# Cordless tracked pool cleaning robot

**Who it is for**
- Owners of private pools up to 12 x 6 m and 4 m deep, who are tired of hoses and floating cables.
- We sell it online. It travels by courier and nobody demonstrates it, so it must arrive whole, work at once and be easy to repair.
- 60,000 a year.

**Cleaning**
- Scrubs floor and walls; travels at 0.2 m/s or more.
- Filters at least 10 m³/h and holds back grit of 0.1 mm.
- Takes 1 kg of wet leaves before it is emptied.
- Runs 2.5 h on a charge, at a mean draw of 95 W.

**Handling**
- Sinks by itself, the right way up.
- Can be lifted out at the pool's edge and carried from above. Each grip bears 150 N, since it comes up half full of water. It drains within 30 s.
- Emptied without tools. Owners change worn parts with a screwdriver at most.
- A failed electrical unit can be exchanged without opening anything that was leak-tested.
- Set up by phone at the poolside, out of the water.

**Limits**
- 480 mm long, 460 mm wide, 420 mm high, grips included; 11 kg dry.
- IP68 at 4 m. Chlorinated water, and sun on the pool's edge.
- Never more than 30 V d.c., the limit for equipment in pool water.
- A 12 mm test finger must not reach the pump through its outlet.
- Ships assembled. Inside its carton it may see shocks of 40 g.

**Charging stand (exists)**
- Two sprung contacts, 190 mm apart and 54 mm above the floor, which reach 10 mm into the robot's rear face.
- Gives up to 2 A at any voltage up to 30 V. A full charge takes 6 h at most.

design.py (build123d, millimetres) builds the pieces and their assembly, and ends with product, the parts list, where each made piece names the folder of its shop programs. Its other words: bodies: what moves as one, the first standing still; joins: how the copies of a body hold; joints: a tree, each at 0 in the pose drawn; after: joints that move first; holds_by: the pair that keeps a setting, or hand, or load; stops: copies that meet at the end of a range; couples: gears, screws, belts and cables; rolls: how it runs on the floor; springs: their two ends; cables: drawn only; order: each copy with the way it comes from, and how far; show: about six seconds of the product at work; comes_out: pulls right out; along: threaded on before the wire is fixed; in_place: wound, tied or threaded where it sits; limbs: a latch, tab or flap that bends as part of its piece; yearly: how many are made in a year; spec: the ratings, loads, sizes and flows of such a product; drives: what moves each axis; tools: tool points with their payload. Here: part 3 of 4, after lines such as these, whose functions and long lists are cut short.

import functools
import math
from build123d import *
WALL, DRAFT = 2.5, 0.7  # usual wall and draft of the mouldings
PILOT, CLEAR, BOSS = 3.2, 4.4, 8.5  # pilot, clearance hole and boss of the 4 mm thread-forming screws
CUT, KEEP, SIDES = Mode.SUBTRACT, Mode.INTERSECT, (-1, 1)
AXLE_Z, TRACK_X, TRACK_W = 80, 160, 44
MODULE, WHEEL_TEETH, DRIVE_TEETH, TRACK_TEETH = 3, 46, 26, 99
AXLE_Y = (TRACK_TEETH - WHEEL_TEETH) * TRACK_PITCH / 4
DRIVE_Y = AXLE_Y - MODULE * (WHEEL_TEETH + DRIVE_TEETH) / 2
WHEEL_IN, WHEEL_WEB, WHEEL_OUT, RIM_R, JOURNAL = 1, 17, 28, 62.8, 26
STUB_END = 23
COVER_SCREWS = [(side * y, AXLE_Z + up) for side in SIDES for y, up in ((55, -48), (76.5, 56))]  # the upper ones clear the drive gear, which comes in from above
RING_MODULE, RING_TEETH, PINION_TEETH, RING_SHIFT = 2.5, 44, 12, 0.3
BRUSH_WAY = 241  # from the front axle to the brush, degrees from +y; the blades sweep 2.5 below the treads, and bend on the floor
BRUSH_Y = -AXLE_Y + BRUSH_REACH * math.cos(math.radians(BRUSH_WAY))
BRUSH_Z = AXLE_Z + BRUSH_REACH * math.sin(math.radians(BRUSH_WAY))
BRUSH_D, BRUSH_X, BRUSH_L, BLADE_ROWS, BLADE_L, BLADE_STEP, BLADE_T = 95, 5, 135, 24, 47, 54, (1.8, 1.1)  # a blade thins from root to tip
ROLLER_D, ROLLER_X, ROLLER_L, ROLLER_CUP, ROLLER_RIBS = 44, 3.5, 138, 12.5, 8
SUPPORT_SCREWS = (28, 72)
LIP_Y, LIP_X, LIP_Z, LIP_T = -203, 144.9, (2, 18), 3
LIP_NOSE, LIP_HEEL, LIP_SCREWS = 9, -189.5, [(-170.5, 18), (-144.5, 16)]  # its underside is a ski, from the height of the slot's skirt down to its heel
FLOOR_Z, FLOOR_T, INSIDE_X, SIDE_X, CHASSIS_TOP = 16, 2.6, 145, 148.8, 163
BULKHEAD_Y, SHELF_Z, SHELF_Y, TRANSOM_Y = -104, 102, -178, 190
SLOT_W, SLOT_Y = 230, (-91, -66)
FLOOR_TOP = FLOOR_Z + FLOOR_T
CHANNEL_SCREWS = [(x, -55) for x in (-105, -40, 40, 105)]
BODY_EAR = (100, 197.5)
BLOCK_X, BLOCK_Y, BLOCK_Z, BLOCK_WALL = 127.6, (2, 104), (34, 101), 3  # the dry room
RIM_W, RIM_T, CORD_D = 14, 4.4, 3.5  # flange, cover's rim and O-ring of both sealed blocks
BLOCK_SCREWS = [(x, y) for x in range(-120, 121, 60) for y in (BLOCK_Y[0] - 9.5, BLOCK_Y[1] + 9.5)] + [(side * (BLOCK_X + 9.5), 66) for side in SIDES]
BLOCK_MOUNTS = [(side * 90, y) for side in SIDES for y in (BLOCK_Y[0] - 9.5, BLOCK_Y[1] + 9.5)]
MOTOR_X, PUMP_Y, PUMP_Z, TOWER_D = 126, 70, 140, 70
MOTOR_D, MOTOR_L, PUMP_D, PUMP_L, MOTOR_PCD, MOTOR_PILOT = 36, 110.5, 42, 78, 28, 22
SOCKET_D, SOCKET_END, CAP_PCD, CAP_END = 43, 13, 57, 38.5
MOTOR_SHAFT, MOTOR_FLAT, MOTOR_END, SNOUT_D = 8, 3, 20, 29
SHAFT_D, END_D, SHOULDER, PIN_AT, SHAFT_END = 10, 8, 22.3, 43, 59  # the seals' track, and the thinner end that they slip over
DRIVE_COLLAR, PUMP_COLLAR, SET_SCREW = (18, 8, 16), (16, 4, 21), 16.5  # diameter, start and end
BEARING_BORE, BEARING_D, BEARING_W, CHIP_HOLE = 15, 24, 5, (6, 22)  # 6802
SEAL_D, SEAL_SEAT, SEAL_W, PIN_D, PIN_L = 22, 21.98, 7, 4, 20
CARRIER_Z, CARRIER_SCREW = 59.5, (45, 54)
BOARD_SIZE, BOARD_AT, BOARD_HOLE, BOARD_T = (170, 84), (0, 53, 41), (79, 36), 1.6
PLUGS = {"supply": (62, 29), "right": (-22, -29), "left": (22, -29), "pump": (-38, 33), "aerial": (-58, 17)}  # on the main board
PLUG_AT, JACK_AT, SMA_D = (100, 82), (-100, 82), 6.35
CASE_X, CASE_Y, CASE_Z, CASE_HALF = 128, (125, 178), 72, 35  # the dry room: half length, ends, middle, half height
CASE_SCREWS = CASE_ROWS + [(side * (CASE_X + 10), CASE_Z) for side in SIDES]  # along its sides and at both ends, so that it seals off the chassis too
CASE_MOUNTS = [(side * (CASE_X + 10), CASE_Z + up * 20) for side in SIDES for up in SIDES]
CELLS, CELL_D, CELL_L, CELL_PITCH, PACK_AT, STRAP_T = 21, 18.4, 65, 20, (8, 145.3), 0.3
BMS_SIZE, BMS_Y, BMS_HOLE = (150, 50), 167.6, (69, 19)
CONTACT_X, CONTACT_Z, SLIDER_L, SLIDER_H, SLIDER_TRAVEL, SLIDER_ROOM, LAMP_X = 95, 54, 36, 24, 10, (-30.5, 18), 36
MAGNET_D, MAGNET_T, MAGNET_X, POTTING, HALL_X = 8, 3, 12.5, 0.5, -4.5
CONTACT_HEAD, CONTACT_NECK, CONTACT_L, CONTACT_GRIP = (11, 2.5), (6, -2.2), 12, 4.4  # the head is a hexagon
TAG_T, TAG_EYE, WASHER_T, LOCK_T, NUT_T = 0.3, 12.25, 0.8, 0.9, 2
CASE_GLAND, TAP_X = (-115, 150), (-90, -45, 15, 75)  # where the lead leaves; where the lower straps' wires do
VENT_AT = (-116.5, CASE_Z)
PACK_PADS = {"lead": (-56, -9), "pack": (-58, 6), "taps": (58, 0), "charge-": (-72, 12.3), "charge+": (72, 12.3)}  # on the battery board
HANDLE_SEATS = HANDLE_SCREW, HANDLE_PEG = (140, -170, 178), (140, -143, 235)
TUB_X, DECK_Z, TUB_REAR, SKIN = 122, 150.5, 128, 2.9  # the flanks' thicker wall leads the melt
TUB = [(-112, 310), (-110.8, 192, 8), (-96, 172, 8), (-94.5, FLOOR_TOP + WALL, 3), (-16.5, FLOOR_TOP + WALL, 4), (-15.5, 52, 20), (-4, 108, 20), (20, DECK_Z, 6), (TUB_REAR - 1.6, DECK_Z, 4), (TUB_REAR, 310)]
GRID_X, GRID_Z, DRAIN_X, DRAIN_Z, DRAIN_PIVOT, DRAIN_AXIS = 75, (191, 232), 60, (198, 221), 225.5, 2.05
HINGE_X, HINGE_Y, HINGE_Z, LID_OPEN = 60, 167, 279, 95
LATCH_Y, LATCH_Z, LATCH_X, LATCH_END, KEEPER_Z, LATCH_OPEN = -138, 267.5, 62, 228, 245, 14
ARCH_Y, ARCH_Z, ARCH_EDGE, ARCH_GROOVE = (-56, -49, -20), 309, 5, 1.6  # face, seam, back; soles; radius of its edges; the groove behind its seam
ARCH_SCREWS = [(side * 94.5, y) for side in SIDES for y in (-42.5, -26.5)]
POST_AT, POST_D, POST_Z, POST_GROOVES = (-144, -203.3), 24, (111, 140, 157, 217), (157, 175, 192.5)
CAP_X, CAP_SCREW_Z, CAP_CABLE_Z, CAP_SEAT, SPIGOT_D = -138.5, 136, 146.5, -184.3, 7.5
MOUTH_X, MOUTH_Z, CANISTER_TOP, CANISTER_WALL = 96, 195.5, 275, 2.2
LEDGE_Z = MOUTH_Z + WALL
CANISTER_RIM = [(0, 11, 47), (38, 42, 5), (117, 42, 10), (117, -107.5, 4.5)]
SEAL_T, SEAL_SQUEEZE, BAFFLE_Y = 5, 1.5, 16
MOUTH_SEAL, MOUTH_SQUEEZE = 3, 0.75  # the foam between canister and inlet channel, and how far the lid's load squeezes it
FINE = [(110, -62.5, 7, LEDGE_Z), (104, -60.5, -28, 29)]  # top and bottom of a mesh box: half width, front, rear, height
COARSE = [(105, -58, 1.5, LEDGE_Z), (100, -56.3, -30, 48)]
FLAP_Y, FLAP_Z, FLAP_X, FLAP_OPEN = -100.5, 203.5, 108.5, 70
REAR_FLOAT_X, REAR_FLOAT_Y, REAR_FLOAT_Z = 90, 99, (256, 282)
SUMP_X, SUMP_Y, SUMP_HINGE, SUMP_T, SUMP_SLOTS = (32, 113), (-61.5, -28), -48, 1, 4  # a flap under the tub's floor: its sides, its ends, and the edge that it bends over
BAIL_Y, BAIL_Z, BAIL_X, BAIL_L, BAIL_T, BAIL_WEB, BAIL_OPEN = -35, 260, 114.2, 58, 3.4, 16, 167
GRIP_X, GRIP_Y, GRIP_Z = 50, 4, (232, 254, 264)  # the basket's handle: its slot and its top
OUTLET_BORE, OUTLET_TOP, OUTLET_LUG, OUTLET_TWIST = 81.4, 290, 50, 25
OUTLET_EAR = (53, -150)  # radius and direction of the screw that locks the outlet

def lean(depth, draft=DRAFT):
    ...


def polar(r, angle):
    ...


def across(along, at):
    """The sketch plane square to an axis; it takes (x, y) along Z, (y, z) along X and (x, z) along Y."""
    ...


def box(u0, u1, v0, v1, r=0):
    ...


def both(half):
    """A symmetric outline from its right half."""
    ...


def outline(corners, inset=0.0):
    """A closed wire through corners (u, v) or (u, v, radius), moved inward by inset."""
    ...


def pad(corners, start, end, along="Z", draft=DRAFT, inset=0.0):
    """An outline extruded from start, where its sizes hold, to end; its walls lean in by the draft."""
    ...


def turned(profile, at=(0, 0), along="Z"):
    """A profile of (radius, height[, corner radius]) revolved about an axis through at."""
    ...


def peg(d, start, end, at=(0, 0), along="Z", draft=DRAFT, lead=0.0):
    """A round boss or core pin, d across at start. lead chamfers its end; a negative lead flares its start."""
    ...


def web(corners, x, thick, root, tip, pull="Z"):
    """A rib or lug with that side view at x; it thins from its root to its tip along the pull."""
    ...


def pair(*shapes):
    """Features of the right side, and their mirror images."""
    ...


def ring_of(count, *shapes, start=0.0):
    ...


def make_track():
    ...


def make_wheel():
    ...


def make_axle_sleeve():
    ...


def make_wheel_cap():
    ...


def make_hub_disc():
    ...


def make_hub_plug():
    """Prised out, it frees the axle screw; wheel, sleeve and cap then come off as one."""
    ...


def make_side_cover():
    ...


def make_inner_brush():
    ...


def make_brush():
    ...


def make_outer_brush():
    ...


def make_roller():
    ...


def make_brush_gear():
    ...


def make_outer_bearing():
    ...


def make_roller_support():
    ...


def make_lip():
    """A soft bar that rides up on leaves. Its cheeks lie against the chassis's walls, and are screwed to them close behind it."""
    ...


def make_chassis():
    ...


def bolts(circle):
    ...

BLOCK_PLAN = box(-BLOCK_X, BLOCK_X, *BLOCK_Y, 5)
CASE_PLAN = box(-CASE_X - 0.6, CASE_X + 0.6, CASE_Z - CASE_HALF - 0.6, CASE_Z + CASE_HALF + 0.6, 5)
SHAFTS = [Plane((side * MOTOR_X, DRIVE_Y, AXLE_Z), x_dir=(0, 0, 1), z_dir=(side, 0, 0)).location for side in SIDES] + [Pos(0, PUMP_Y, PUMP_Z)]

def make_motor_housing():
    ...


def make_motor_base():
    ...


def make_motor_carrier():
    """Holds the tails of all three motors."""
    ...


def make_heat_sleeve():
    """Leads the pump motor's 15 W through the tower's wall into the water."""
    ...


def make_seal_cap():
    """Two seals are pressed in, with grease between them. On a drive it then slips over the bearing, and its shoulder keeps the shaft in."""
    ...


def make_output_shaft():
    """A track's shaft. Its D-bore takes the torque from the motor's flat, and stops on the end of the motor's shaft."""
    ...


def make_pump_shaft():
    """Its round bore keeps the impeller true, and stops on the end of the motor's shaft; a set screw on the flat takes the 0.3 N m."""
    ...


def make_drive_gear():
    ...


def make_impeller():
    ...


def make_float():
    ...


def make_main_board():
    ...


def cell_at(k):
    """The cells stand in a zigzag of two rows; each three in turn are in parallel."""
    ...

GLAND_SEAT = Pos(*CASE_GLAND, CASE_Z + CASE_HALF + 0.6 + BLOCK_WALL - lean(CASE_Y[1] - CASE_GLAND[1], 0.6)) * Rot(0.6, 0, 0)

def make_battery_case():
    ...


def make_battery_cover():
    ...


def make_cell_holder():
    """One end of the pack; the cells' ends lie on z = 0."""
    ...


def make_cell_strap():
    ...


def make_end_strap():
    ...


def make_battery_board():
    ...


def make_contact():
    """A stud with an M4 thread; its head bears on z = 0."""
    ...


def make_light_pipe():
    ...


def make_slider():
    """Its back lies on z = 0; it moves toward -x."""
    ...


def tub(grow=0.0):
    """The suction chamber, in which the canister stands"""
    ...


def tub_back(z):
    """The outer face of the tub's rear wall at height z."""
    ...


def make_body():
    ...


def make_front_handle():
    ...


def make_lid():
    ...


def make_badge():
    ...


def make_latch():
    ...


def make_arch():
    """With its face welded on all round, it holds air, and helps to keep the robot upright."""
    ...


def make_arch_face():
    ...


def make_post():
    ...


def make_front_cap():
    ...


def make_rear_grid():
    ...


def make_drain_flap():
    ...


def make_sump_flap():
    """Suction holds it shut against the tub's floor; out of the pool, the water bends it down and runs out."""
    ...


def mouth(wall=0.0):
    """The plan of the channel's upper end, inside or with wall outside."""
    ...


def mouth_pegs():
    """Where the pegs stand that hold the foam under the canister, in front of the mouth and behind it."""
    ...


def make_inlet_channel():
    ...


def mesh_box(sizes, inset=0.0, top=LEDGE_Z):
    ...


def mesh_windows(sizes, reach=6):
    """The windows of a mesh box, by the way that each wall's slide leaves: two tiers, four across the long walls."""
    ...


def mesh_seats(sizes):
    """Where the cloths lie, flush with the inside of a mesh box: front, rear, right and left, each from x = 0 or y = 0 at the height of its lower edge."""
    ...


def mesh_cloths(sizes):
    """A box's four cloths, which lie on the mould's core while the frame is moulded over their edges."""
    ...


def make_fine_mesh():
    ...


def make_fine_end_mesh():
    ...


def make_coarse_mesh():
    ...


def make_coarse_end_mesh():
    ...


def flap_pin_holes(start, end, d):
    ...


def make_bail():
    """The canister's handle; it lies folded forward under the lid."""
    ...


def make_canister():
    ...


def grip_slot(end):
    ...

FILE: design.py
def make_basket():
    half, front, rear, _ = FINE[0]
    with BuildPart() as basket:
        add([mesh_box(COARSE), pad(box(-half - 0.2, half + 0.2, front - 1.5, rear + 4, 3), LEDGE_Z + CANISTER_WALL, LEDGE_Z)])
        add(pad(box(-GRIP_X - 9, GRIP_X + 9, GRIP_Y - 1.7, GRIP_Y + 1.7), LEDGE_Z + 1, GRIP_Z[2], draft=0.55) & pad(both([(GRIP_X + 8, LEDGE_Z), (GRIP_X, GRIP_Z[2], 14)]), GRIP_Y - 2, GRIP_Y + 2, "Y", 0))  # handle
        ribs = [*[box(x - 0.8, x + 0.8, front, rear) for x in (-80, -27, 27, 80)], *[box(-half, half, y - 0.8, y + 0.8) for y in (-45, -15)]]
        add([pad(rib, LEDGE_Z + 1, LEDGE_Z - 6) & mesh_box(FINE, CANISTER_WALL + 0.25, LEDGE_Z + 1) for rib in ribs])  # centre it in the canister
        add(mesh_box(COARSE, CANISTER_WALL, LEDGE_Z + 3), mode=CUT)
        add([*[w for wall in mesh_windows(COARSE).values() for w in wall], grip_slot(GRIP_Y + 3), *mesh_cloths(COARSE)], mode=CUT)
    return basket.part


def make_canister_seal():
    """Closed-cell foam, which the lid squeezes by 30 per cent. It is stretched over the rim; its front part wipes the tub's walls."""
    rim, top, wiper = both(CANISTER_RIM), CANISTER_TOP + SEAL_T, box(0.4 - TUB_X, TUB_X - 0.4, TUB[0][0] + 0.4, BAFFLE_Y + 4, 1)
    skirts = [[(side * x, *rest) for x, *rest in [(50, 0), (120.3, 0), (120.3, 45.3, 13), (50, 45.3)]] for side in SIDES]
    with BuildPart() as seal:
        add([pad(plan, CANISTER_TOP, end, draft=1) for plan in (wiper, *skirts) for end in (top, CANISTER_TOP - 5)])
        add(pad(rim, CANISTER_TOP, top, draft=1, inset=-0.5))
        add([pad(rim, CANISTER_TOP, top, draft=-1, inset=CANISTER_WALL + 0.6), pad(rim, CANISTER_TOP, CANISTER_TOP - 5, draft=-1, inset=0.4)], mode=CUT)
    return seal.part


def make_mouth_seal():
    """Closed-cell foam in the canister's socket, with ears that are pressed over pegs; the lid's load presses it on the inlet channel's rim."""
    end = MOUTH_Z - MOUTH_SEAL
    with BuildPart() as seal:
        add([pad(mouth(2), MOUTH_Z, end, draft=0), *[pad(box(x - 3.8, x + 3.8, y - 3.8, y + 3.8, 2), MOUTH_Z, end, draft=0) for x, y in mouth_pegs()]])
        add([pad(mouth(), MOUTH_Z, end, draft=0), *[peg(2.8, MOUTH_Z, end, at, draft=0) for at in mouth_pegs()]], mode=CUT)
    return seal.part


def make_inlet_flap():
    reach = FLAP_Y - CANISTER_RIM[-1][1] - CANISTER_WALL - lean(CANISTER_TOP - FLAP_Z - 9, 0.55)  # to the canister's front wall
    horn = polar(10, math.degrees(math.acos(-reach / 10)) - FLAP_OPEN)
    knuckle = [(FLAP_Y - 3, FLAP_Z - 3, 2.9), (FLAP_Y + 1, LEDGE_Z + 0.5), (FLAP_Y + 9, LEDGE_Z + 1), (FLAP_Y + horn[0], FLAP_Z + horn[1]), (FLAP_Y - 3, FLAP_Z + 3, 3)]
    with BuildPart() as flap:
        add(pad(box(-FLAP_X, FLAP_X, FLAP_Y + 1, SLOT_Y[1] + 0.5, 1), LEDGE_Z, LEDGE_Z + 2.2))
        add([pad(box(x - 0.7, x + 0.7, FLAP_Y + 8, SLOT_Y[1] - 2), LEDGE_Z + 2, LEDGE_Z + 4.5) for x in range(-75, 76, 25)])
        add(pair(web(knuckle, FLAP_X - 10.2, 3.5, LEDGE_Z, FLAP_Z + 10)))
        add(flap_pin_holes(FLAP_X - 13, FLAP_X, 3.25), mode=CUT)
    return flap.part


def make_rear_float():
    """Lies on the tub's rear wall, round the outlet."""
    with BuildPart() as foam:
        add(pad(box(-REAR_FLOAT_X, REAR_FLOAT_X, *REAR_FLOAT_Z, 4), TUB_REAR, REAR_FLOAT_Y, "Y", 1.5) & tub())
        add(peg(OUTLET_BORE + 11, *REAR_FLOAT_Z, (0, PUMP_Y), draft=0), mode=CUT)
    return foam.part


def outlet_screw():
    """Where the screw stands that locks the outlet."""
    x, y = polar(*OUTLET_EAR)
    return x, PUMP_Y + y


def outlet_slots(reach=60):
    return [pad(box(-23, 23, z, z + 8, 3.9), 28, reach, "X", 0) for z in (DECK_Z + 9 + 12 * k for k in range(4))]


def make_flow_outlet():
    r, top = OUTLET_BORE / 2, OUTLET_TOP
    bore = lambda z: r - lean(z - DECK_Z, 0.55)
    flange = lambda z: [(bore(z) + 2.3, z), (r + 4, z + 0.1), (r + 4, z + 2.3), (bore(z) + 2.3, z + 2.4)]
    with BuildPart() as outlet:
        add(turned([(r + 0.5, DECK_Z), (r + 4.5, DECK_Z), (r + 4.5, DECK_Z + 2.4), (r + 2.3, DECK_Z + 2.5), *flange(DECK_Z + 60), *flange(top - 2.4)[:3], (bore(top), top - 0.1), (r, DECK_Z + 0.5)]))
        add(ring_of(2, pad(box(r + 2, OUTLET_LUG, -4.9, 2.6, 1.5), DECK_Z, DECK_Z + WALL - 0.02, draft=0)))  # lugs of the twist lock
        add(ring_of(1, pad(box(r + 2, OUTLET_EAR[0] + 5, -5, 5, 2), DECK_Z, DECK_Z + WALL, draft=0), start=OUTLET_EAR[1]))  # ear for the screw that locks it
        add([turned([(0, top), (12, top), (12.2, top - 14), (10, top - 14), (9.8, top - 2.2), (0, top - 2.2)]), *[turned([(ring - 0.7, top), (ring + 0.7, top), (ring + 0.9, top - 14), (ring - 0.9, top - 14)]) for ring in (21, 30.5)]])  # hub, and rings that keep fingers out
        add(ring_of(10, pad(box(11, r - 0.3, -1, 1), top - 14, top - 0.1), start=18))  # guide vanes
        add([*ring_of(4, *outlet_slots()), peg(CLEAR, DECK_Z, DECK_Z + WALL, polar(*OUTLET_EAR), draft=0)], mode=CUT)
    return outlet.part


# ---------------------------------------------------------------- springs
FLAP_SPRING, LATCH_SPRING = (0.6, 3, 6.25, 0.7, 9), (1.0, 2.8, 4.25, 1.2, 8)  # wire, coil radius, turns, pitch, legs
SLIDER_SPRING = (0.5, 5.4, SLIDER_L / -2 + 5.5 - SLIDER_ROOM[0])  # wire, outside, fitted length


def torsion_spring(wire, r, turns, pitch, leg):
    """A coil about z. One leg runs along -y from (r, 0), the other along -x from (0, r)."""
    coil = Edge.make_helix(pitch, pitch * turns, r)
    path = Wire([Edge.make_line(coil @ 0 - (0, leg, 0), coil @ 0), coil, Edge.make_line(coil @ 1, coil @ 1 - (leg, 0, 0))])
    with BuildPart() as spring:
        with BuildSketch(Plane(path @ 0, z_dir=path % 0)):
            Circle(wire / 2)
        sweep(path=path, is_frenet=True)
    return spring.part


def make_flap_spring():
    return torsion_spring(*FLAP_SPRING)


def make_latch_spring():
    return torsion_spring(*LATCH_SPRING)


def make_slider_spring():
    wire, outside, length = SLIDER_SPRING
    with BuildPart() as spring:
        with BuildSketch():
            Circle(outside / 2)
            Circle(outside / 2 - wire, mode=CUT)
        extrude(amount=length)
    return spring.part


# ---------------------------------------------------------------- bought parts
def revolved(*profile):
    with BuildPart() as part:
        add(turned(profile))
    return part.part


def cross_recess(d, high):
    return [pad(box(-a * d, a * d, -b * d, b * d), 0.4 * high, high, draft=0) for a, b in ((0.5, 0.11), (0.11, 0.5))]


def make_tapping_screw(d, length):
    head, high = 1.9 * d, 0.83 * d
    with BuildPart() as screw:
        add(turned([(0, -length), (0.1 * d, -length), (d / 2, 0.8 * d - length), (d / 2, 0), (head / 2, 0), (head / 2, 0.5 * high), (0.64 * d, high), (0, high)]))
        add(cross_recess(d, high), mode=CUT)
    return screw.part


def make_pan_screw(d, length, head, high):
    with BuildPart() as screw:
        add(turned([(0, -length), (0.39 * d, -length), (d / 2, 0.12 * d - length), (d / 2, 0), (head / 2, 0), (head / 2, 0.45 * high), (0.3 * head, high), (0, high)]))
        add(cross_recess(d, high), mode=CUT)
    return screw.part


def hexagon(flats, start, end):
    return pad([polar(flats / math.sqrt(3), 60 * k) for k in range(6)], start, end, draft=0)


def make_set_screw():
    with BuildPart() as screw:
        add(peg(4, 0, -5, draft=0, lead=0.45))
        add(hexagon(2, 0, -2), mode=CUT)
    return screw.part


def make_nut(flats, high, d):
    with BuildPart() as nut:
        add(hexagon(flats, 0, high))
        add(peg(d, 0, high, draft=0), mode=CUT)
    return nut.part


def make_solder_tag():
    with BuildPart() as tag:
        add([peg(7, 0, TAG_T, draft=0), pad(box(0, TAG_EYE + 1.75, -1.75, 1.75, 1.7), 0, TAG_T, draft=0)])
        add([peg(4.3, 0, TAG_T, draft=0), peg(1.6, 0, TAG_T, (TAG_EYE, 0), draft=0)], mode=CUT)
    return tag.part


def make_pin(d, length):
    return revolved((0, 0), (0.4 * d, 0), (d / 2, 0.1 * d), (d / 2, length - 0.1 * d), (0.4 * d, length), (0, length))


def make_ring(bore, outside, width):
    return revolved((bore / 2, 0), (outside / 2, 0), (outside / 2, width), (bore / 2, width))


def make_o_ring(bore, cord):
    with BuildPart() as ring:
        Torus((bore + cord) / 2, cord / 2)
    return ring.part

def make_case_o_ring(plan):
    """An O-ring as it lies in the groove round a sealed block."""
    path = outline(plan, -0.25 - CORD_D / 2)
    with BuildPart() as ring:
        with BuildSketch(Plane(path @ 0, z_dir=path % 0)):
            Circle(CORD_D / 2)
        sweep(path=path)
    return ring.part


def make_shaft_seal():
    r, h, w = SHAFT_D / 2, (SEAL_D - SHAFT_D) / 2, SEAL_W
    ring = [(0.93, 0), (1, 0.1), (1, 0.9), (0.93, 1), (0.76, 1), (0.72, 0.95), (0.72, 0.28)]
    lip = [(0.3, 0.28), (0.25, 0.42), (0.3, 0.56), (0.3, 0.76), (0.36, 0.8), (0.36, 0.88), (0.3, 0.95), (0.23, 0.95), (0, 0.72), (0.205, 0.28), (0.22, 0)]
    return revolved(*[(r + a * h, b * w) for a, b in ring], *[(r + a * w, b * w) for a, b in lip])


def motor_face(d, length):
    """The front of a motor: a 22 mm pilot and four M3 holes on a 28 mm circle."""
    return (peg(d, 0, -length, draft=0, lead=0.4) + peg(MOTOR_PILOT, 0, 2.5, draft=0)).cut(peg(8.2, -7, 3, draft=0), *[peg(3, 0, -7, at, draft=0) for at in bolts(MOTOR_PCD)])


def make_gearbox():
    with BuildPart() as gearbox:
        add(motor_face(MOTOR_D, 39.5))
    return gearbox.part


def make_drive_motor():
    with BuildPart() as motor:
        add([peg(35.8, -39.5, -96.5, draft=0, lead=1), peg(35.96, -53.7, -87.9, draft=0), peg(32.2, -96.5, -MOTOR_L, draft=0)])  # can, flux ring, encoder
        add(pad(box(-7.5, 7.5, -9.7, -4.7), -MOTOR_L, -MOTOR_L - 4.5, draft=0))  # six-way plug
    return motor.part


def make_pump_motor():
    with BuildPart() as motor:
        add(motor_face(PUMP_D, PUMP_L))
    return motor.part


def make_motor_shaft():
    with BuildPart() as shaft:
        add(peg(MOTOR_SHAFT, -7, MOTOR_END, draft=0, lead=0.4))
        add(pad(box(MOTOR_FLAT, 5, -4, 4), 5, MOTOR_END, draft=0), mode=CUT)  # the flat
    return shaft.part


def make_cell():
    r = CELL_D / 2
    return revolved((0, 0), (r - 0.4, 0), (r, 0.5), (r, 63.3), (r - 0.4, 63.8), (3.3, 63.8), (3.3, CELL_L), (0, CELL_L))


def make_socket():
    """M12 A-coded panel socket; its flange bears on z = 0."""
    with BuildPart() as socket:
        add(turned([(0, -15), (8, -15), (8, 0), (10, 0), (10, 3.6), (9.6, 4), (6, 4), (6, -5), (4.2, -5), (4.2, 3.5), (0, 3.5)]))
        add([peg(1.4, -15, -19, at, draft=0) for at in [(0, 0), *bolts(5.5)]])  # solder cups
    return socket.part


def make_plug():
    """Angled M12 cable plug; the cable leaves along +x."""
    with BuildPart() as plug:
        add([turned([(4.35, 0), (6, 0), (6, 8.5), (10, 8.5), (10, 14), (9.5, 14), (9.5, 35.5, 6), (0, 35.5), (0, 9), (4.35, 9)]), peg(17.4, 0, 29, (0, 26), "X", 0, 0.8)])
        add(peg(6.5, 17, 29, (0, 26), "X", 0), mode=CUT)
    return plug.part


def make_gland():
    """M12 cable gland with its sealing ring and dome nut; it bears on z = 0."""
    with BuildPart() as gland:
        add([hexagon(15, 1, 5), hexagon(15, 6, 13.4), turned([(0, -7), (5.3, -7), (6, -6.3), (6, 0), (7.5, 0), (7.5, 1), (6.2, 1), (6.2, 13.4), (7.2, 13.4), (7.2, 21, 2.5), (0, 21)])])
        add(peg(7, -7, 21, draft=0), mode=CUT)
    return gland.part


def make_vent():
    """M12 relief valve with its sealing ring and cap; it bears on z = 0."""
    with BuildPart() as vent:
        add([hexagon(15, 1, 4), turned([(0, -9), (5.3, -9), (6, -8.3), (6, 0), (7.5, 0), (7.5, 1), (6.2, 1), (6.2, 4), (7.2, 4), (7.2, 7, 1.5), (0, 7)])])
        add(peg(7, -9, 2, draft=0), mode=CUT)
    return vent.part


def make_jack():
    """RP-SMA bulkhead jack; its flange, with the O-ring in its face, bears on z = 0 from below."""
    with BuildPart() as jack:
        add([hexagon(11, 0, -2.5), peg(SMA_D, 0, 11.4, draft=0, lead=0.4), peg(4, -2.5, -8, draft=0)])
    return jack.part


def make_aerial_plug():
    """Angled RP-SMA plug; the lead leaves along +x."""
    with BuildPart() as plug:
        add([hexagon(8, 0, 7), peg(6.5, 7, 15, draft=0, lead=0.5), peg(5, 0, 15, (0, 11), "X", 0, 0.5)])
        add([peg(SMA_D, 0, 4, draft=0), peg(3, 8, 15, (0, 11), "X", 0)], mode=CUT)
    return plug.part


# ---------------------------------------------------------------- where the copies lie; the right side (-x) comes first
def outward(side, y, z, turn=0.0, x=TRACK_X):
    """A frame whose z points out of that side, with its x turned up from +y."""
    return Plane((side * x, y, z), x_dir=(0, *polar(1, turn)), z_dir=(side, 0, 0)).location


def facing(at, way):
    return Plane(at, z_dir=way).location


UP, DOWN, FORE, AFT, RIGHT, LEFT = (0, 0, 1), (0, 0, -1), (0, -1, 0), (0, 1, 0), (-1, 0, 0), (1, 0, 0)
WHEELS = [outward(side, y, AXLE_Z, turn) for side in SIDES for y, turn in ((AXLE_Y, 0), (-AXLE_Y, 90))]
BRUSH_TURN = (BRUSH_WAY + ((90 - BRUSH_WAY) * RING_TEETH - 180) / PINION_TEETH) % (360 / PINION_TEETH)  # in mesh with the front wheels
BRUSHES = [outward(side, BRUSH_Y, BRUSH_Z, BRUSH_TURN + 90 * (side + 1)) for side in SIDES]  # turned so that their tabs face down
ROLLERS, SLEEVES = ([at * Pos(0, 0, x - TRACK_X) for at in BRUSHES] for x in (ROLLER_X, BRUSH_X))
PACK_Z = CASE_Z - CELL_L / 2
PACK_ENDS = [Pos(*PACK_AT, PACK_Z), Pos(*PACK_AT, PACK_Z + CELL_L) * Rot(0, 180, 0)]
COVER_FACE = CASE_Y[1] + BLOCK_WALL
ROOF = BLOCK_Z[1] + BLOCK_WALL
CONTACTS = [Plane((side * CONTACT_X, COVER_FACE, CONTACT_Z), x_dir=(-side, 0, 0), z_dir=AFT).location for side in SIDES]
JACK, VENT = Pos(*JACK_AT, BLOCK_Z[1]), Plane((VENT_AT[0], CASE_Y[0] - BLOCK_WALL, VENT_AT[1]), x_dir=UP, z_dir=FORE).location
TAG_AT = -CONTACT_GRIP - WASHER_T - NUT_T - TAG_T  # the tag lies between two nuts, so that no plastic is in the joint
SLIDER_AT = Plane((0, COVER_FACE + 0.05, CASE_Z), x_dir=(1, 0, 0), z_dir=AFT).location
AERIAL_Z = POST_Z[2] + 3

SHORT_SCREWS = {  # 4 x 12
    "support": [facing((0, BULKHEAD_Y + 3, z), AFT) for z in SUPPORT_SCREWS],
    "lip": [facing((side * (LIP_X - LIP_T), *at), (-side, 0, 0)) for side in SIDES for at in LIP_SCREWS],
    "carrier": [facing((side * CARRIER_SCREW[0], CARRIER_SCREW[1], CARRIER_Z), DOWN) for side in SIDES],
    **{f"cap {k}": [seat * Pos(*at, SOCKET_END + WALL) for at in bolts(CAP_PCD)] for k, seat in enumerate(SHAFTS, 1)},
    "channel": [facing((*at, FLOOR_TOP + 2 * WALL), UP) for at in CHANNEL_SCREWS],
    "arch": [facing((*at, ARCH_Z - 3.5), DOWN) for at in ARCH_SCREWS],
    "outlet": [facing((*outlet_screw(), DECK_Z + WALL), UP)],
}
MIDDLE_SCREWS = {  # 4 x 16
    "block": [facing((*at, BLOCK_Z[0] + BLOCK_WALL), UP) for at in BLOCK_MOUNTS],
    "body": [facing((side * BODY_EAR[0], BODY_EAR[1], CHASSIS_TOP - 2.9), DOWN) for side in SIDES],
    "axle": [at * Pos(0, 0, STUB_END + WALL) for at in WHEELS],
    "base": [facing((*at, BLOCK_Z[0] - RIM_T), DOWN) for at in BLOCK_SCREWS],
    "case": [facing((x, CASE_Y[1] + RIM_T, z), AFT) for x, z in CASE_SCREWS],
    "handle": [facing((side * HANDLE_SCREW[0], HANDLE_SCREW[1] + WALL + 0.1, HANDLE_SCREW[2]), AFT) for side in SIDES],
    "post": [facing((CAP_X, CAP_SEAT, CAP_SCREW_Z), AFT)],
    "cover": [outward(side, *at) * Pos(0, 0, STUB_END + WALL) for side in SIDES for at in COVER_SCREWS],
}
LONG_SCREWS = {  # 4 x 25
    "brush": [at * Pos(0, 0, ROLLER_L - ROLLER_CUP + 14) for at in ROLLERS],
    "battery": [facing((x, TRANSOM_Y, z), AFT) for x, z in CASE_MOUNTS],
}
BOARD_SCREWS = {
    "main": [facing((BOARD_AT[0] + side * BOARD_HOLE[0], BOARD_AT[1] + way * BOARD_HOLE[1], BOARD_AT[2] + BOARD_T), UP) for side in SIDES for way in SIDES],
    "pack": [facing((side * BMS_HOLE[0], BMS_Y, CASE_Z + up * BMS_HOLE[1]), FORE) for side in SIDES for up in SIDES],
}
SCREWS = {"Screw 4x12": SHORT_SCREWS, "Screw 4x16": MIDDLE_SCREWS, "Screw 4x25": LONG_SCREWS, "Board screw": BOARD_SCREWS}


def copies(places, piece):
    return [at * piece for at in places]


def seats(table):
    return [at for group in table.values() for at in group]


if __name__ == "__main__":
    assembly = Compound(children=[
        make_chassis(),  # Chassis-1
        *copies([outward(side, 0, AXLE_Z) for side in SIDES], make_track()),  # Track
        *copies(WHEELS, make_wheel()),  # Wheel
        *copies(WHEELS, make_axle_sleeve()),  # Axle sleeve
        *copies(WHEELS, make_wheel_cap()),  # Wheel cap
        *copies(WHEELS, make_hub_disc()),  # Hub disc
        *copies(WHEELS, make_hub_plug()),  # Hub plug
        *copies([Pos(0, 0, AXLE_Z) * Rot(0, 0, turn) for turn in (180, 0)], make_side_cover()),  # Side cover
        *copies(SLEEVES, make_inner_brush()),  # Inner brush
        *copies(SLEEVES, make_brush()),  # Brush
        *copies(SLEEVES, make_outer_brush()),  # Outer brush
        *copies(ROLLERS, make_roller()),  # Roller
        *copies(BRUSHES, make_brush_gear()),  # Brush gear
        *copies([outward(side, BRUSH_Y, BRUSH_Z) for side in SIDES], make_outer_bearing()),  # Outer bearing
        make_roller_support(),  # Roller support-1
        *copies(ROLLERS, make_ring(BEARING_BORE, 17.9, BEARING_W)),  # Roller bearing inner
        *copies(ROLLERS, make_ring(18.1, BEARING_D, BEARING_W)),  # Roller bearing outer
        make_lip(),  # Lip-1
        make_motor_housing(),  # Motor housing-1
        make_motor_base(),  # Motor base-1
        Pos(0, 0, BLOCK_Z[0] - 1.35) * make_case_o_ring(BLOCK_PLAN),  # Block O-ring-1
        make_motor_carrier(),  # Motor carrier-1
        make_heat_sleeve(),  # Heat sleeve-1
        *copies(SHAFTS[:2], make_gearbox()),  # Drive gearbox
        *copies(SHAFTS[:2], make_drive_motor()),  # Drive motor
        *copies(SHAFTS[:2], make_motor_shaft()),  # Drive motor shaft
        SHAFTS[2] * make_pump_motor(),  # Pump motor-1
        SHAFTS[2] * make_motor_shaft(),  # Pump motor shaft-1
        *copies([seat * Pos(*at, BLOCK_WALL) for seat in SHAFTS for at in bolts(MOTOR_PCD)], make_pan_screw(3, 8, 5.6, 2.4)),  # Motor screw
        *copies(SHAFTS[:2], make_output_shaft()),  # Output shaft
        SHAFTS[2] * make_pump_shaft(),  # Pump shaft-1
        SHAFTS[2] * facing((PUMP_COLLAR[0] / 2, 0, SET_SCREW), (1, 0, 0)) * make_set_screw(),  # Set screw-1
        *copies(SHAFTS, make_seal_cap()),  # Seal cap
        *copies([seat * Pos(0, 0, BLOCK_WALL + 1.25) for seat in SHAFTS], make_o_ring(39, 2.5)),  # Cap O-ring
        *copies([seat * Pos(0, 0, z) for seat in SHAFTS for z in (SHOULDER + SEAL_W, SHOULDER)], make_shaft_seal()),  # Shaft seal
        *copies([seat * Pos(0, 0, DRIVE_COLLAR[2]) for seat in SHAFTS[:2]], make_ring(BEARING_BORE, 17.9, BEARING_W)),  # Drive bearing inner
        *copies([seat * Pos(0, 0, DRIVE_COLLAR[2]) for seat in SHAFTS[:2]], make_ring(18.1, BEARING_D, BEARING_W)),  # Drive bearing outer
        *copies([seat * facing((0, -PIN_L / 2, PIN_AT), AFT) for seat in SHAFTS], make_pin(PIN_D, PIN_L)),  # Shaft pin
        *copies(SHAFTS[:2], make_drive_gear()),  # Drive gear
        SHAFTS[2] * make_impeller(),  # Impeller-1
        *copies([seat * Pos(0, 0, SHAFT_END + WALL) for seat in SHAFTS], make_pan_screw(4, 10, 8, 3.1)),  # Hub screw
        Pos(*BOARD_AT) * make_main_board(),  # Main board-1
        Pos(*PLUG_AT, ROOF) * make_socket(),  # Socket-1
        Pos(*PLUG_AT, BLOCK_Z[1] - 3) * make_nut(19, 3, 16),  # Socket nut-1
        Pos(*PLUG_AT, ROOF - 4.5) * Rot(0, 0, 90) * make_plug(),  # Plug-1
        JACK * make_jack(),  # Jack-1
        JACK * Pos(0, 0, BLOCK_WALL) * make_nut(8, 2, SMA_D),  # Jack nut-1
        JACK * Pos(0, 0, 7.4) * Rot(0, 0, -90) * make_aerial_plug(),  # Aerial plug-1
        make_float(),  # Float-1
        make_battery_case(),  # Battery case-1
        GLAND_SEAT * make_gland(),  # Gland-1
        GLAND_SEAT * Pos(0, 0, -BLOCK_WALL - 5) * Rot(0, 0, 30) * make_nut(18, 5, 12),  # Gland nut-1
        VENT * make_vent(),  # Vent-1
        VENT * Pos(0, 0, -BLOCK_WALL - 5) * make_nut(18, 5, 12),  # Vent nut-1
        make_battery_cover(),  # Battery cover-1
        across("Y", CASE_Y[1] + 1.35).location * make_case_o_ring(CASE_PLAN),  # Battery O-ring-1
        *copies(PACK_ENDS, make_cell_holder()),  # Cell holder
        *copies([PACK_ENDS[0] * Pos(*cell_at(k), CELL_L * (k // 3 % 2)) * Rot(180 * (k // 3 % 2), 0, 0) for k in range(CELLS)], make_cell()),  # Cell
        *copies([end * Rot(0, 180, 0) * Pos(3 * CELL_PITCH * k, 0) for end in PACK_ENDS for k in range(3)], make_cell_strap()),  # Cell strap
        *copies([end * Pos(0, 0, -STRAP_T) for end in PACK_ENDS], make_end_strap()),  # End strap
        Pos(PACK_AT[0], PACK_AT[1] + cell_at(1)[1] + 3.2, CASE_Z - 4) * make_pin(2.4, 8),  # Thermistor-1
        Plane((0, BMS_Y, CASE_Z), x_dir=(1, 0, 0), z_dir=AFT).location * make_battery_board(),  # Battery board-1
        *copies(CONTACTS, make_contact()),  # Contact
        *copies([at * Pos(0, 0, -0.575) for at in CONTACTS], make_o_ring(CONTACT_NECK[0], 1.5)),  # Contact O-ring
        *copies([at * Pos(0, 0, -CONTACT_GRIP - WASHER_T) for at in CONTACTS], make_ring(4.3, 9, WASHER_T)),  # Contact washer
        *copies([at * Pos(0, 0, TAG_AT) for at in CONTACTS], make_solder_tag()),  # Solder tag
        *copies([at * Pos(0, 0, TAG_AT - LOCK_T) for at in CONTACTS], make_ring(4.1, 7.6, LOCK_T)),  # Spring washer
        *copies([at * Pos(0, 0, z) for z in (TAG_AT + TAG_T, TAG_AT - LOCK_T - NUT_T) for at in CONTACTS], make_nut(7, NUT_T, 4)),  # Contact nut
        facing((LAMP_X, COVER_FACE, CASE_Z), AFT) * make_light_pipe(),  # Light pipe-1
        SLIDER_AT * make_slider(),  # Slider-1
        SLIDER_AT * Pos(MAGNET_X, 0, POTTING) * make_pin(MAGNET_D, MAGNET_T),  # Magnet-1
        facing((SLIDER_ROOM[0], COVER_FACE + 2.8, CASE_Z), (1, 0, 0)) * make_slider_spring(),  # Slider spring-1
        *copies([Pos(x, 0, FLOOR_TOP - SUMP_T) for x in (-sum(SUMP_X), 0)], make_sump_flap()),  # Sump flap
        make_body(),  # Body-1
        make_front_handle(),  # Front handle-1
        make_front_cap(),  # Front cap-1
        Pos(*POST_AT) * make_post(),  # Post-1
        Pos(*POST_AT, AERIAL_Z) * make_pin(8, 50),  # Aerial-1
        make_rear_float(),  # Rear float-1
        make_rear_grid(),  # Rear grid-1
        make_drain_flap(),  # Drain flap-1
        make_inlet_channel(),  # Inlet channel-1
        Pos(0, PUMP_Y) * make_flow_outlet(),  # Flow outlet-1
        make_canister(),  # Canister-1
        *copies(mesh_seats(FINE)[:2], make_fine_mesh()),  # Fine mesh
        *copies(mesh_seats(FINE)[2:], make_fine_end_mesh()),  # Fine end mesh
        make_canister_seal(),  # Canister seal-1
        make_mouth_seal(),  # Mouth seal-1
        make_inlet_flap(),  # Inlet flap-1
        *copies([outward(side, FLAP_Y, FLAP_Z, x=FLAP_X - 13.5) for side in SIDES], make_pin(3, 22)),  # Flap pin
        Plane((FLAP_X - 7, FLAP_Y, FLAP_Z), x_dir=DOWN, z_dir=(1, 0, 0)).location * Rot(180, 0, 0) * Pos(0, 0, -5.6) * make_flap_spring(),  # Flap spring-1
        make_bail(),  # Bail-1
        *copies([outward(side, BAIL_Y, BAIL_Z, x=BAIL_X - BAIL_T) for side in SIDES], make_pin(PIN_D, 10)),  # Bail pin
        make_basket(),  # Basket-1
        *copies(mesh_seats(COARSE)[:2], make_coarse_mesh()),  # Coarse mesh
        *copies(mesh_seats(COARSE)[2:], make_coarse_end_mesh()),  # Coarse end mesh
        make_lid(),  # Lid-1
        *copies([outward(side, HINGE_Y, HINGE_Z, x=HINGE_X - 6) for side in SIDES], make_pin(PIN_D, 12)),  # Hinge pin
        make_badge(),  # Badge-1
        make_latch(),  # Latch-1
        outward(1, LATCH_Y, LATCH_Z, x=-12) * make_pin(PIN_D, 24),  # Latch pin-1
        Plane((-2.55, LATCH_Y, LATCH_Z), x_dir=DOWN, z_dir=(1, 0, 0)).location * make_latch_spring(),  # Latch spring-1
        make_arch(),  # Arch-1
        make_arch_face(),  # Arch face-1
        *copies(seats(SHORT_SCREWS), make_tapping_screw(4, 12)),  # Screw 4x12
        *copies(seats(MIDDLE_SCREWS), make_tapping_screw(4, 16)),  # Screw 4x16
        *copies(seats(LONG_SCREWS), make_tapping_screw(4, 25)),  # Screw 4x25
        *copies(seats(BOARD_SCREWS), make_tapping_screw(3, 8)),  # Board screw
    ])


def some(piece, *numbers):
    return [f"{piece}-{n}" for n in numbers]


def each(piece, count):
    return some(piece, *range(1, count + 1))


def screws(role):
    """The names of the screws that have that task."""
    piece, table = next((piece, table) for piece, table in SCREWS.items() if role in table)
    roles = [name for name, group in table.items() for _ in group]
    return some(piece, *[n for n, name in enumerate(roles, 1) if name == role])


def made(material, finish, *names, **more):
    return {name: {"folder": name.lower().replace(" ", "_"), "material": material, "finish": finish, **more} for name in names}


def put(names, way, travel, **more):
    return {"put": [names] if isinstance(names, str) else names, "from": list(way), "travel": travel, **more}


def built(group, first, *steps):
    return {"group": group, "steps": [{"put": [first] if isinstance(first, str) else first}, *steps]}


def hinge(name, at, axis=(1, 0, 0), on="frame", **more):
    return {"name": name, "type": "hinge", "on": on, "moves": name, "at": list(at), "axis": list(axis), **more}


def lead(d, colour, *points):
    """A cable on the frame through points, each with its direction."""
    return {"d": d, "finish": f"{colour} rubber", "through": [["frame", list(at), list(way)] for at, way in points]}


def pin(plug, along=0, above=0):
    """A pin of one of the main board's plugs, so far from its middle."""
    return BOARD_AT[0] + PLUGS[plug][0] + along, BOARD_AT[1] + PLUGS[plug][1], BOARD_AT[2] + BOARD_T + 2 + above


def off(at, x, y=0, z=0):
    return at[0] + x, at[1] + y, at[2] + z


def pack_wire(d, colour, tap, y, way, plug):
    """A wire from a strap: it runs beside the battery board to one end of the case, and loops back into its plug."""
    (x, up), bend = tap, 106 * way
    strap, lane = CASE_Z + up * 33.7, CASE_Z + up * 27.3
    return lead(d, colour, ((x, PACK_AT[1] + 6, strap), AFT), ((x, 164.5, strap), AFT), ((x + way * 12, y, lane), (way, 0, 0)), ((bend, y, lane), (way, 0, 0)),
                ((bend + way * abs(lane - plug[2]) / 2, (y + plug[1]) / 2, (lane + plug[2]) / 2), (0, 0, -up)), ((bend, *plug[1:]), (-way, 0, 0)), (plug, (-way, 0, 0)))


NAVY, BLACK, SILVER, GREY = "#18253f plastic", "#17181b plastic", "#c6cdd1 plastic", "#7b838c plastic"
BRUSH_RINGS = ("Inner brush", "Brush", "Outer brush")
HANDS = [("right", -1, 1), ("left", 1, 2)]  # name, side, number of its copies
OUT = [(-1, 0, 0), (1, 0, 0), UP]  # the way that each motor's shaft points
IN = [tuple(-v for v in way) for way in OUT]
FACE_THREADS = [{"male": False, "d": 3, "pitch": 0.5, "from": [*at, 0], "to": [*at, -7]} for at in bolts(MOTOR_PCD)]
HUB_THREAD = {"male": False, "d": 4, "pitch": 0.7, "from": [0, 0, SHAFT_END], "to": [0, 0, SHAFT_END - 10.3]}
GEAR_MOTOR = "planetary gear motor 36 mm, 24 V, 75 rpm, 2.4 N m, encoder"
PUMP_MOTOR = "brushless motor 42 x 78, 24 V 62 W, 3000 rpm, 0.2 N m, on two ball bearings"
SOCKET = "sealed panel socket M12 with lock nut, 5 poles, 60 V, 4 A, IP68"
GLAND = "submersible nylon gland M12 x 1.5 with lock nut, for cable of 3.5 to 7 mm, IP68"
RELIEF = "pressure relief valve M12 x 1.5 with lock nut for battery cases, opens outward at 0.7 bar, IP68"
BULKHEAD = "sealed bulkhead jack RP-SMA with nut, IP68, on a 1.13 mm coaxial pigtail with U.FL plug"
STAINLESS = {"material": "stainless steel 316", "finish": "stainless steel"}
EPDM = {"material": "rubber EPDM", "finish": "black rubber"}
PAD = {name: (x, BMS_Y + BOARD_T + (1 if "charge" in name else 3.4), CASE_Z - y) for name, (x, y) in PACK_PADS.items()}
TAPS = sorted([(PACK_AT[0] - up * x, up) for up in SIDES for x in TAP_X])  # from the pack's minus to its plus: x, and the end that it lies on
DRIVE_RATIO, BRUSH_RATIO = WHEEL_TEETH / DRIVE_TEETH, RING_TEETH / PINION_TEETH

product = {
    "name": "Cordless tracked pool cleaning robot",
    "yearly": 60000,
    "pieces": {
        **made("PP", BLACK, "Chassis", "Wheel"),
        **made("TPE", BLACK, "Hub plug"),
        **made("silicone", "grey rubber", "Heat sleeve"),  # filled with alumina, 1.5 W/(m K) and 2.5 g/cm3
        **made("PP-GF30", BLACK, "Roller", "Motor housing", "Motor base", "Motor carrier", "Seal cap"),
        **made("TPU", "#232528 rubber", "Track"),
        **made("acetal (POM)", BLACK, "Outer bearing", "Roller support"),
        **made("acetal (POM)", "#43484e plastic", "Axle sleeve", "Brush gear", "Drive gear", "Latch"),
        **made("ASA", BLACK, "Wheel cap", "Rear grid"),
        **made("ASA", GREY, "Side cover", "Hub disc", "Slider"),
        **made("ASA", NAVY, "Body", "Arch", "Arch face", "Post", "Front cap"),
        **made("ASA", SILVER, "Front handle"),
        **made("ASA", "#a3adb4 plastic", "Badge"),
        **made("PC", "#3a4048 plastic", "Lid"),  # smoked, and can be seen through
        **made("PC", "clear", "Light pipe"),
        **made("TPE", "#d5dbde plastic", *BRUSH_RINGS),  # translucent
        **made("TPU", "clear", "Lip"),
        **made("foam", "grey rubber", "Canister seal", "Mouth seal"),  # soft closed-cell EPDM
        **made("PA6-GF30", BLACK, "Impeller"),
        **made("foam", "light grey plastic", "Float", "Rear float"),  # rigid, with closed cells that bear 4 m of water
        **made("PC-ABS V0", "dark grey plastic", "Battery case", "Battery cover", "Cell holder"),
        **made("PP", "dark grey plastic", "Inlet channel", "Flow outlet", "Drain flap"),
        **made("PP", "light grey plastic", "Canister", "Basket", "Inlet flap"),
        **made("PP-GF30", "light grey plastic", "Bail"),
        **made("silicone", "grey rubber", "Sump flap"),
        **made("fabric", "white fabric", "Fine mesh", "Fine end mesh", "Coarse mesh", "Coarse end mesh"),  # woven polyester, 60 and 150 micron
        **made("stainless steel 316", "stainless steel", "Output shaft", threads=[HUB_THREAD]),
        **made("stainless steel 316", "stainless steel", "Pump shaft", threads=[HUB_THREAD, {"male": False, "d": 4, "pitch": 0.7, "from": [PUMP_COLLAR[0] / 2, 0, SET_SCREW], "to": [MOTOR_SHAFT / 2, 0, SET_SCREW]}]),
        **made("stainless steel 316", "stainless steel", "Contact", threads=[{"male": True, "d": 4, "pitch": 0.7, "from": [0, 0, -4], "to": [0, 0, -CONTACT_L]}]),
        **made("nickel silver", "nickel", "Cell strap", "End strap"),
        **made("stainless spring steel 301", "stainless steel", "Flap spring", "Latch spring", flexible=True),
        **made("stainless steel 304", "stainless steel", "Slider spring"),
        **made("FR4", "green", "Main board", "Battery board"),
        "Drive gearbox": {"bought": GEAR_MOTOR, "material": "steel and zinc", "finish": "steel", "grams": 182, "threads": FACE_THREADS},
        "Drive motor": {"bought": GEAR_MOTOR, "material": "zinc steel", "finish": "grey zinc steel", "grams": 227},
        "Drive motor shaft": {"bought": GEAR_MOTOR, "material": "steel C45", "finish": "steel", "grams": 11},
        "Pump motor": {"bought": PUMP_MOTOR, "material": "steel and aluminium", "finish": "blackened steel", "grams": 560, "threads": FACE_THREADS},
        "Pump motor shaft": {"bought": PUMP_MOTOR, "material": "steel C45", "finish": "steel", "grams": 11},
        "Drive bearing inner": {"bought": "BEARING 6802"},
        "Drive bearing outer": {"bought": "BEARING 6802"},
        "Roller bearing inner": {"bought": "ball bearing 6802, 15 x 24 x 5, acetal races, glass balls", "material": "acetal (POM)", "finish": "white plastic", "grams": 0.6},
        "Roller bearing outer": {"bought": "ball bearing 6802, 15 x 24 x 5, acetal races, glass balls", "material": "acetal (POM)", "finish": "white plastic", "grams": 1.6},
        "Shaft seal": {"bought": "rotary shaft seal 10 x 22 x 7, pressure type for 5 bar, with dust lip and stainless spring, nbr", "material": "rubber NBR", "finish": "black rubber", "grams": 4.7},
        "Cap O-ring": {"bought": "ORING 39x2.5", **EPDM},
        "Contact O-ring": {"bought": "ORING 6x1.5", **EPDM},
        "Block O-ring": {"bought": "O-ring 225 x 3.5, EPDM", **EPDM, "grams": 8},
        "Battery O-ring": {"bought": "O-ring 205 x 3.5, EPDM", **EPDM, "grams": 7.5},
        "Cell": {"bought": "lithium-ion cell 18650, 3.7 V 3200 mAh", "material": "steel", "finish": "#3f7fbf plastic", "grams": 46},
        "Thermistor": {"bought": "NTC thermistor 10k, epoxy bead with leads", "material": "epoxy", "finish": BLACK, "grams": 0.3},
        "Magnet": {"bought": "MAGNET 8x3"},  # potted in its glue against the water
        "Solder tag": {"bought": "solder tag M4, straight", "material": "brass, tinned", "finish": "tinned", "grams": 0.15},
        **{name: {"bought": f"grooved pin {size}, ISO 8745, stainless A4", **STAINLESS, "grams": grams}  # drawn without the grooves that grip the plastic
           for name, size, grams in (("Hinge pin", "4 x 12", 1.2), ("Latch pin", "4 x 24", 2.4), ("Flap pin", "3 x 22", 1.2), ("Bail pin", "4 x 10", 1))},
        "Aerial": {"bought": "sleeve aerial 2.4 GHz, 8 x 50, potted, with 2.8 mm coaxial lead", "material": "ABS", "finish": BLACK, "grams": 6},
        "Jack": {"bought": BULKHEAD, **STAINLESS, "grams": 5, "threads": [{"male": True, "d": SMA_D, "pitch": 0.706, "from": [0, 0, 0], "to": [0, 0, 11.4]}]},
        "Jack nut": {"bought": BULKHEAD, **STAINLESS, "grams": 0.4, "threads": [{"male": False, "d": SMA_D, "pitch": 0.706, "from": [0, 0, 0], "to": [0, 0, 2]}]},
        "Aerial plug": {"bought": "sealed angled crimp plug RP-SMA for 2.8 mm coaxial cable, IP68", **STAINLESS, "grams": 5, "threads": [{"male": False, "d": SMA_D, "pitch": 0.706, "from": [0, 0, 0], "to": [0, 0, 4]}]},
        "Vent": {"bought": RELIEF, "material": "pa6", "finish": "light grey plastic", "grams": 2.2, "threads": [{"male": True, "d": 12, "pitch": 1.5, "from": [0, 0, 0], "to": [0, 0, -9]}]},
        "Vent nut": {"bought": RELIEF, "material": "pa6", "finish": "light grey plastic", "grams": 1, "threads": [{"male": False, "d": 12, "pitch": 1.5, "from": [0, 0, 0], "to": [0, 0, 5]}]},
        "Spring washer": {"bought": "spring lock washer M4 DIN 127 B, 4.1 x 7.6 x 0.9, stainless A4", **STAINLESS, "grams": 0.2},  # drawn pressed flat
        "Socket": {"bought": SOCKET, "material": "brass, nickel plated", "finish": "nickel", "grams": 21, "threads": [{"male": True, "d": 16, "pitch": 1.5, "from": [0, 0, -15], "to": [0, 0, 0]}, {"male": False, "d": 12, "pitch": 1, "from": [0, 0, -5], "to": [0, 0, 4]}]},
        "Socket nut": {"bought": SOCKET, "material": "brass, nickel plated", "finish": "nickel", "grams": 2.8, "threads": [{"male": False, "d": 16, "pitch": 1.5, "from": [0, 0, 0], "to": [0, 0, 3]}]},
        "Plug": {"bought": "circular cable plug M12 A, 5 pins, angled, 60 V, 4 A, IP68", "material": "pa66", "finish": BLACK, "grams": 23, "threads": [{"male": True, "d": 12, "pitch": 1, "from": [0, 0, 0], "to": [0, 0, 8.5]}]},
        "Gland": {"bought": GLAND, "material": "pa6", "finish": "light grey plastic", "grams": 3.9, "threads": [{"male": True, "d": 12, "pitch": 1.5, "from": [0, 0, 0], "to": [0, 0, -7]}]},
        "Gland nut": {"bought": GLAND, "material": "pa6", "finish": "light grey plastic", "grams": 1, "threads": [{"male": False, "d": 12, "pitch": 1.5, "from": [0, 0, 0], "to": [0, 0, 5]}]},
        **{name: {"bought": size, **STAINLESS} for name, size in {
            "Screw 4x12": "TAPPING 4x12", "Screw 4x16": "TAPPING 4x16", "Screw 4x25": "TAPPING 4x25", "Board screw": "TAPPING 3x8", "Motor screw": "ISO7045 M3x8", "Hub screw": "ISO7045 M4x10", "Set screw": "ISO4026 M4x5",
            "Contact nut": "ISO4035 M4", "Contact washer": "ISO7089 M4", "Shaft pin": "ISO2338 4x20"}.items()},  # pins and flats carry all torque; machine screws and nuts are set with thread locker
    },
    "bodies": {
        "frame": ["Chassis-1"],
        **{f"{hand} drive": [f"{piece}-{n}" for piece in ("Drive gear", "Output shaft", "Drive motor shaft", "Shaft pin", "Hub screw", "Drive bearing inner")] for hand, _, n in HANDS},
        **{f"{hand} {end} wheel": [f"{piece}-{2 * n - back}" for piece in ("Wheel", "Wheel cap", "Hub disc", "Hub plug")] for hand, _, n in HANDS for end, back in (("rear", 1), ("front", 0))},
        **{f"{hand} brush": [*[f"{piece}-{n}" for piece in ("Roller", *BRUSH_RINGS, "Brush gear", "Roller bearing outer")], screws("brush")[n - 1]] for hand, _, n in HANDS},
        "impeller": ["Impeller-1", "Pump motor shaft-1", "Pump shaft-1", "Set screw-1", "Shaft pin-3", "Hub screw-3"],
        "lid": ["Lid-1", "Badge-1", "Arch-1", "Arch face-1", "Latch spring-1", *screws("arch")],
        "latch": ["Latch-1", "Latch pin-1"],
        "canister": ["Canister-1", "Canister seal-1", "Mouth seal-1", *each("Fine mesh", 2), *each("Fine end mesh", 2), *each("Flap pin", 2), *each("Bail pin", 2), "Flap spring-1"],
        "bail": ["Bail-1"],
        "basket": ["Basket-1", *each("Coarse mesh", 2), *each("Coarse end mesh", 2)],
        "inlet flap": ["Inlet flap-1"],
        "drain flap": ["Drain flap-1"],
        "slider": ["Slider-1", "Magnet-1"],
    },

    "joins": [
        *[join for n in range(1, 5) for join in ([f"Wheel cap-{n}", f"Wheel-{n}", "snap"], [f"Hub disc-{n}", f"Wheel cap-{n}", "weld"], [f"Hub plug-{n}", f"Wheel cap-{n}", "snap"])],
        *[join for n in (1, 2) for join in (
            *[[f"{ring}-{n}", f"Roller-{n}", "snap"] for ring in BRUSH_RINGS], [f"Roller bearing outer-{n}", f"Roller-{n}", "press"], [f"Roller bearing inner-{n}", "Roller support-1", "press"],  # light fits in moulded seats; shoulders trap the rings
            [f"Drive bearing inner-{n}", f"Output shaft-{n}", "press"], [f"Hinge pin-{n}", "Body-1", "press"], [f"Flap pin-{n}", "Canister-1", "press"],
            [f"Bail pin-{n}", "Canister-1", "press"], ["Canister-1", f"Fine mesh-{n}", "overmould"], ["Canister-1", f"Fine end mesh-{n}", "overmould"], ["Basket-1", f"Coarse mesh-{n}", "overmould"], ["Basket-1", f"Coarse end mesh-{n}", "overmould"])],
        *[[f"Shaft seal-{n}", f"Seal cap-{(n + 1) // 2}", "press"] for n in range(1, 7)],
        *[[strap, f"Cell-{k + 1}", "weld"] for k in range(CELLS) for strap in ("End strap-1" if k < 3 else f"Cell strap-{(CELLS - 1 - k) // 6 + 1}", "End strap-2" if k >= CELLS - 3 else f"Cell strap-{k // 6 + 4}")],
        ["Thermistor-1", "Cell-10", "glue"], ["Light pipe-1", "Battery cover-1", "glue"], ["Magnet-1", "Slider-1", "glue"],
        ["Post-1", "Front cap-1", "glue"], ["Aerial-1", "Post-1", "glue"], ["Heat sleeve-1", "Pump motor-1", "press"], ["Rear float-1", "Body-1", "glue"], ["Rear grid-1", "Body-1", "snap"],
        ["Flow outlet-1", "Body-1", "snap"],  # a twist lock with a detent, and a screw
        ["Mouth seal-1", "Canister-1", "press"],  # its ears grip the canister's pegs
        ["Canister seal-1", "Canister-1", "press"], ["Badge-1", "Lid-1", "glue"], ["Arch face-1", "Arch-1", "weld"], ["Latch pin-1", "Latch-1", "press"],
    ],
    "joints": [
        *[joint for hand, side, _ in HANDS for joint in (
            hinge(f"{hand} rear wheel", (side * (TRACK_X + WHEEL_WEB), AXLE_Y, AXLE_Z)), hinge(f"{hand} front wheel", (side * (TRACK_X + WHEEL_WEB), -AXLE_Y, AXLE_Z)),
            hinge(f"{hand} drive", (side * (MOTOR_X + MOTOR_END), DRIVE_Y, AXLE_Z)), hinge(f"{hand} brush", (side * INSIDE_X, BRUSH_Y, BRUSH_Z)))],
        hinge("impeller", (0, PUMP_Y, PUMP_Z), DOWN),
        hinge("lid", (0, HINGE_Y, HINGE_Z), (-1, 0, 0), range=[0, LID_OPEN], after={"latch": LATCH_OPEN}, holds_by="hand"),
        hinge("latch", (0, LATCH_Y, LATCH_Z), (-1, 0, 0), "lid", range=[0, LATCH_OPEN]),
        {"name": "canister", "type": "slide", "on": "frame", "moves": "canister", "at": [0, -30, MOUTH_Z], "axis": list(UP), "range": [0, 280], "comes_out": True, "holds_by": "hand", "after": {"latch": LATCH_OPEN, "lid": LID_OPEN}},
        {"name": "basket", "type": "slide", "on": "canister", "moves": "basket", "at": [0, -30, LEDGE_Z], "axis": list(UP), "range": [0, 240], "comes_out": True, "holds_by": "hand", "after": {"latch": LATCH_OPEN, "lid": LID_OPEN}},
        hinge("bail", (0, BAIL_Y, BAIL_Z), (-1, 0, 0), "canister", range=[0, BAIL_OPEN], after={"latch": LATCH_OPEN, "lid": LID_OPEN}, holds_by="hand"),
        hinge("inlet flap", (0, FLAP_Y, FLAP_Z), on="canister", range=[0, FLAP_OPEN]),
        hinge("drain flap", (0, tub_back(DRAIN_PIVOT) + DRAIN_AXIS, DRAIN_PIVOT), range=[0, 45], holds_by="load"),
        {"name": "slider", "type": "slide", "on": "frame", "moves": "slider", "at": [0, COVER_FACE + 3, CASE_Z], "axis": [-1, 0, 0], "range": [0, SLIDER_TRAVEL]},
    ],
    "stops": [
        {"joint": "lid", "at": 0, "between": ["Lid-1", "Body-1"]}, {"joint": "lid", "at": LID_OPEN, "between": ["Lid-1", "Body-1"]},
        {"joint": "latch", "at": 0, "between": ["Latch-1", "Body-1"]}, {"joint": "latch", "at": LATCH_OPEN, "between": ["Latch-1", "Lid-1"]},
        {"joint": "canister", "at": 0, "between": ["Canister-1", "Body-1"]}, {"joint": "basket", "at": 0, "between": ["Basket-1", "Canister-1"]},
        {"joint": "bail", "at": 0, "between": ["Bail-1", "Canister-1"]}, {"joint": "bail", "at": BAIL_OPEN, "between": ["Bail-1", "Canister-1"]},
        {"joint": "inlet flap", "at": 0, "between": ["Inlet flap-1", "Canister-1"]}, {"joint": "inlet flap", "at": FLAP_OPEN, "between": ["Inlet flap-1", "Canister-1"]},
        {"joint": "drain flap", "at": 0, "between": ["Drain flap-1", "Body-1"]}, {"joint": "drain flap", "at": 45, "between": ["Drain flap-1", "Body-1"]},
        {"joint": "slider", "at": 0, "between": ["Slider-1", "Battery cover-1"]}, {"joint": "slider", "at": SLIDER_TRAVEL, "between": ["Slider-1", "Battery cover-1"]},
    ],
    "couples": [couple for hand, _, n in HANDS for couple in (
        {"follows": f"{hand} drive", "drive": f"{hand} rear wheel", "ratio": -DRIVE_RATIO, "between": [f"Drive gear-{n}", f"Wheel-{2 * n - 1}"]},
        {"follows": f"{hand} front wheel", "drive": f"{hand} rear wheel", "between": [f"Wheel-{2 * n}", f"Wheel-{2 * n - 1}"], "belt": f"Track-{n}"},
        {"follows": f"{hand} brush", "drive": f"{hand} front wheel", "ratio": BRUSH_RATIO, "between": [f"Brush gear-{n}", f"Wheel-{2 * n}"]})],
    "drives": [
        *[{"joint": f"{hand} rear wheel", "by": [f"Drive gearbox-{n}", f"Drive motor shaft-{n}"], "rated": 3, "peak": 3.8, "speed": 170} for hand, _, n in HANDS],
        {"joint": "impeller", "by": ["Pump motor-1", "Pump motor shaft-1"], "rated": 0.2, "peak": 0.3, "speed": 16800},
    ],
    "rolls": {"along": list(FORE), "wheels": [[f"{hand} {end} wheel", f"Wheel-{2 * n - back}"] for hand, _, n in HANDS for end, back in (("rear", 1), ("front", 0))]},  # it stands on its tracks, which run round with the wheels
    "limbs": [{"name": f"{hand} sump flap", "of": f"Sump flap-{n}", "box": [[SUMP_X[0] - 1, SUMP_HINGE, -1], [SUMP_X[1] + 1, SUMP_Y[1] + 1, 2]], "at": [side * sum(SUMP_X) / 2, SUMP_HINGE, FLOOR_TOP - SUMP_T], "axis": [-1, 0, 0], "range": [0, 30]} for hand, side, n in HANDS],
    "tools": [{"on": "Inlet channel-1", "at": [0, sum(SLOT_Y) / 2, FLOOR_Z], "payload_kg": 1}],  # the suction slot, and a canister of wet leaves
    "springs": [
        {"copy": "Latch spring-1", "from": ["lid", [2.55, LATCH_Y + 2.8, LATCH_Z + 8]], "to": ["latch", [-2.55, LATCH_Y - 8, LATCH_Z - 2.8]]},
        {"copy": "Flap spring-1", "from": ["canister", [FLAP_X - 6, FLAP_Y - 3, FLAP_Z + 9]], "to": ["inlet flap", [FLAP_X - 1.4, FLAP_Y + 9, FLAP_Z - 3]]},
        {"copy": "Slider spring-1", "from": ["frame", [SLIDER_ROOM[0], COVER_FACE + 2.8, CASE_Z]], "to": ["slider", [SLIDER_ROOM[0] + SLIDER_SPRING[2], COVER_FACE + 2.8, CASE_Z]]},
    ],
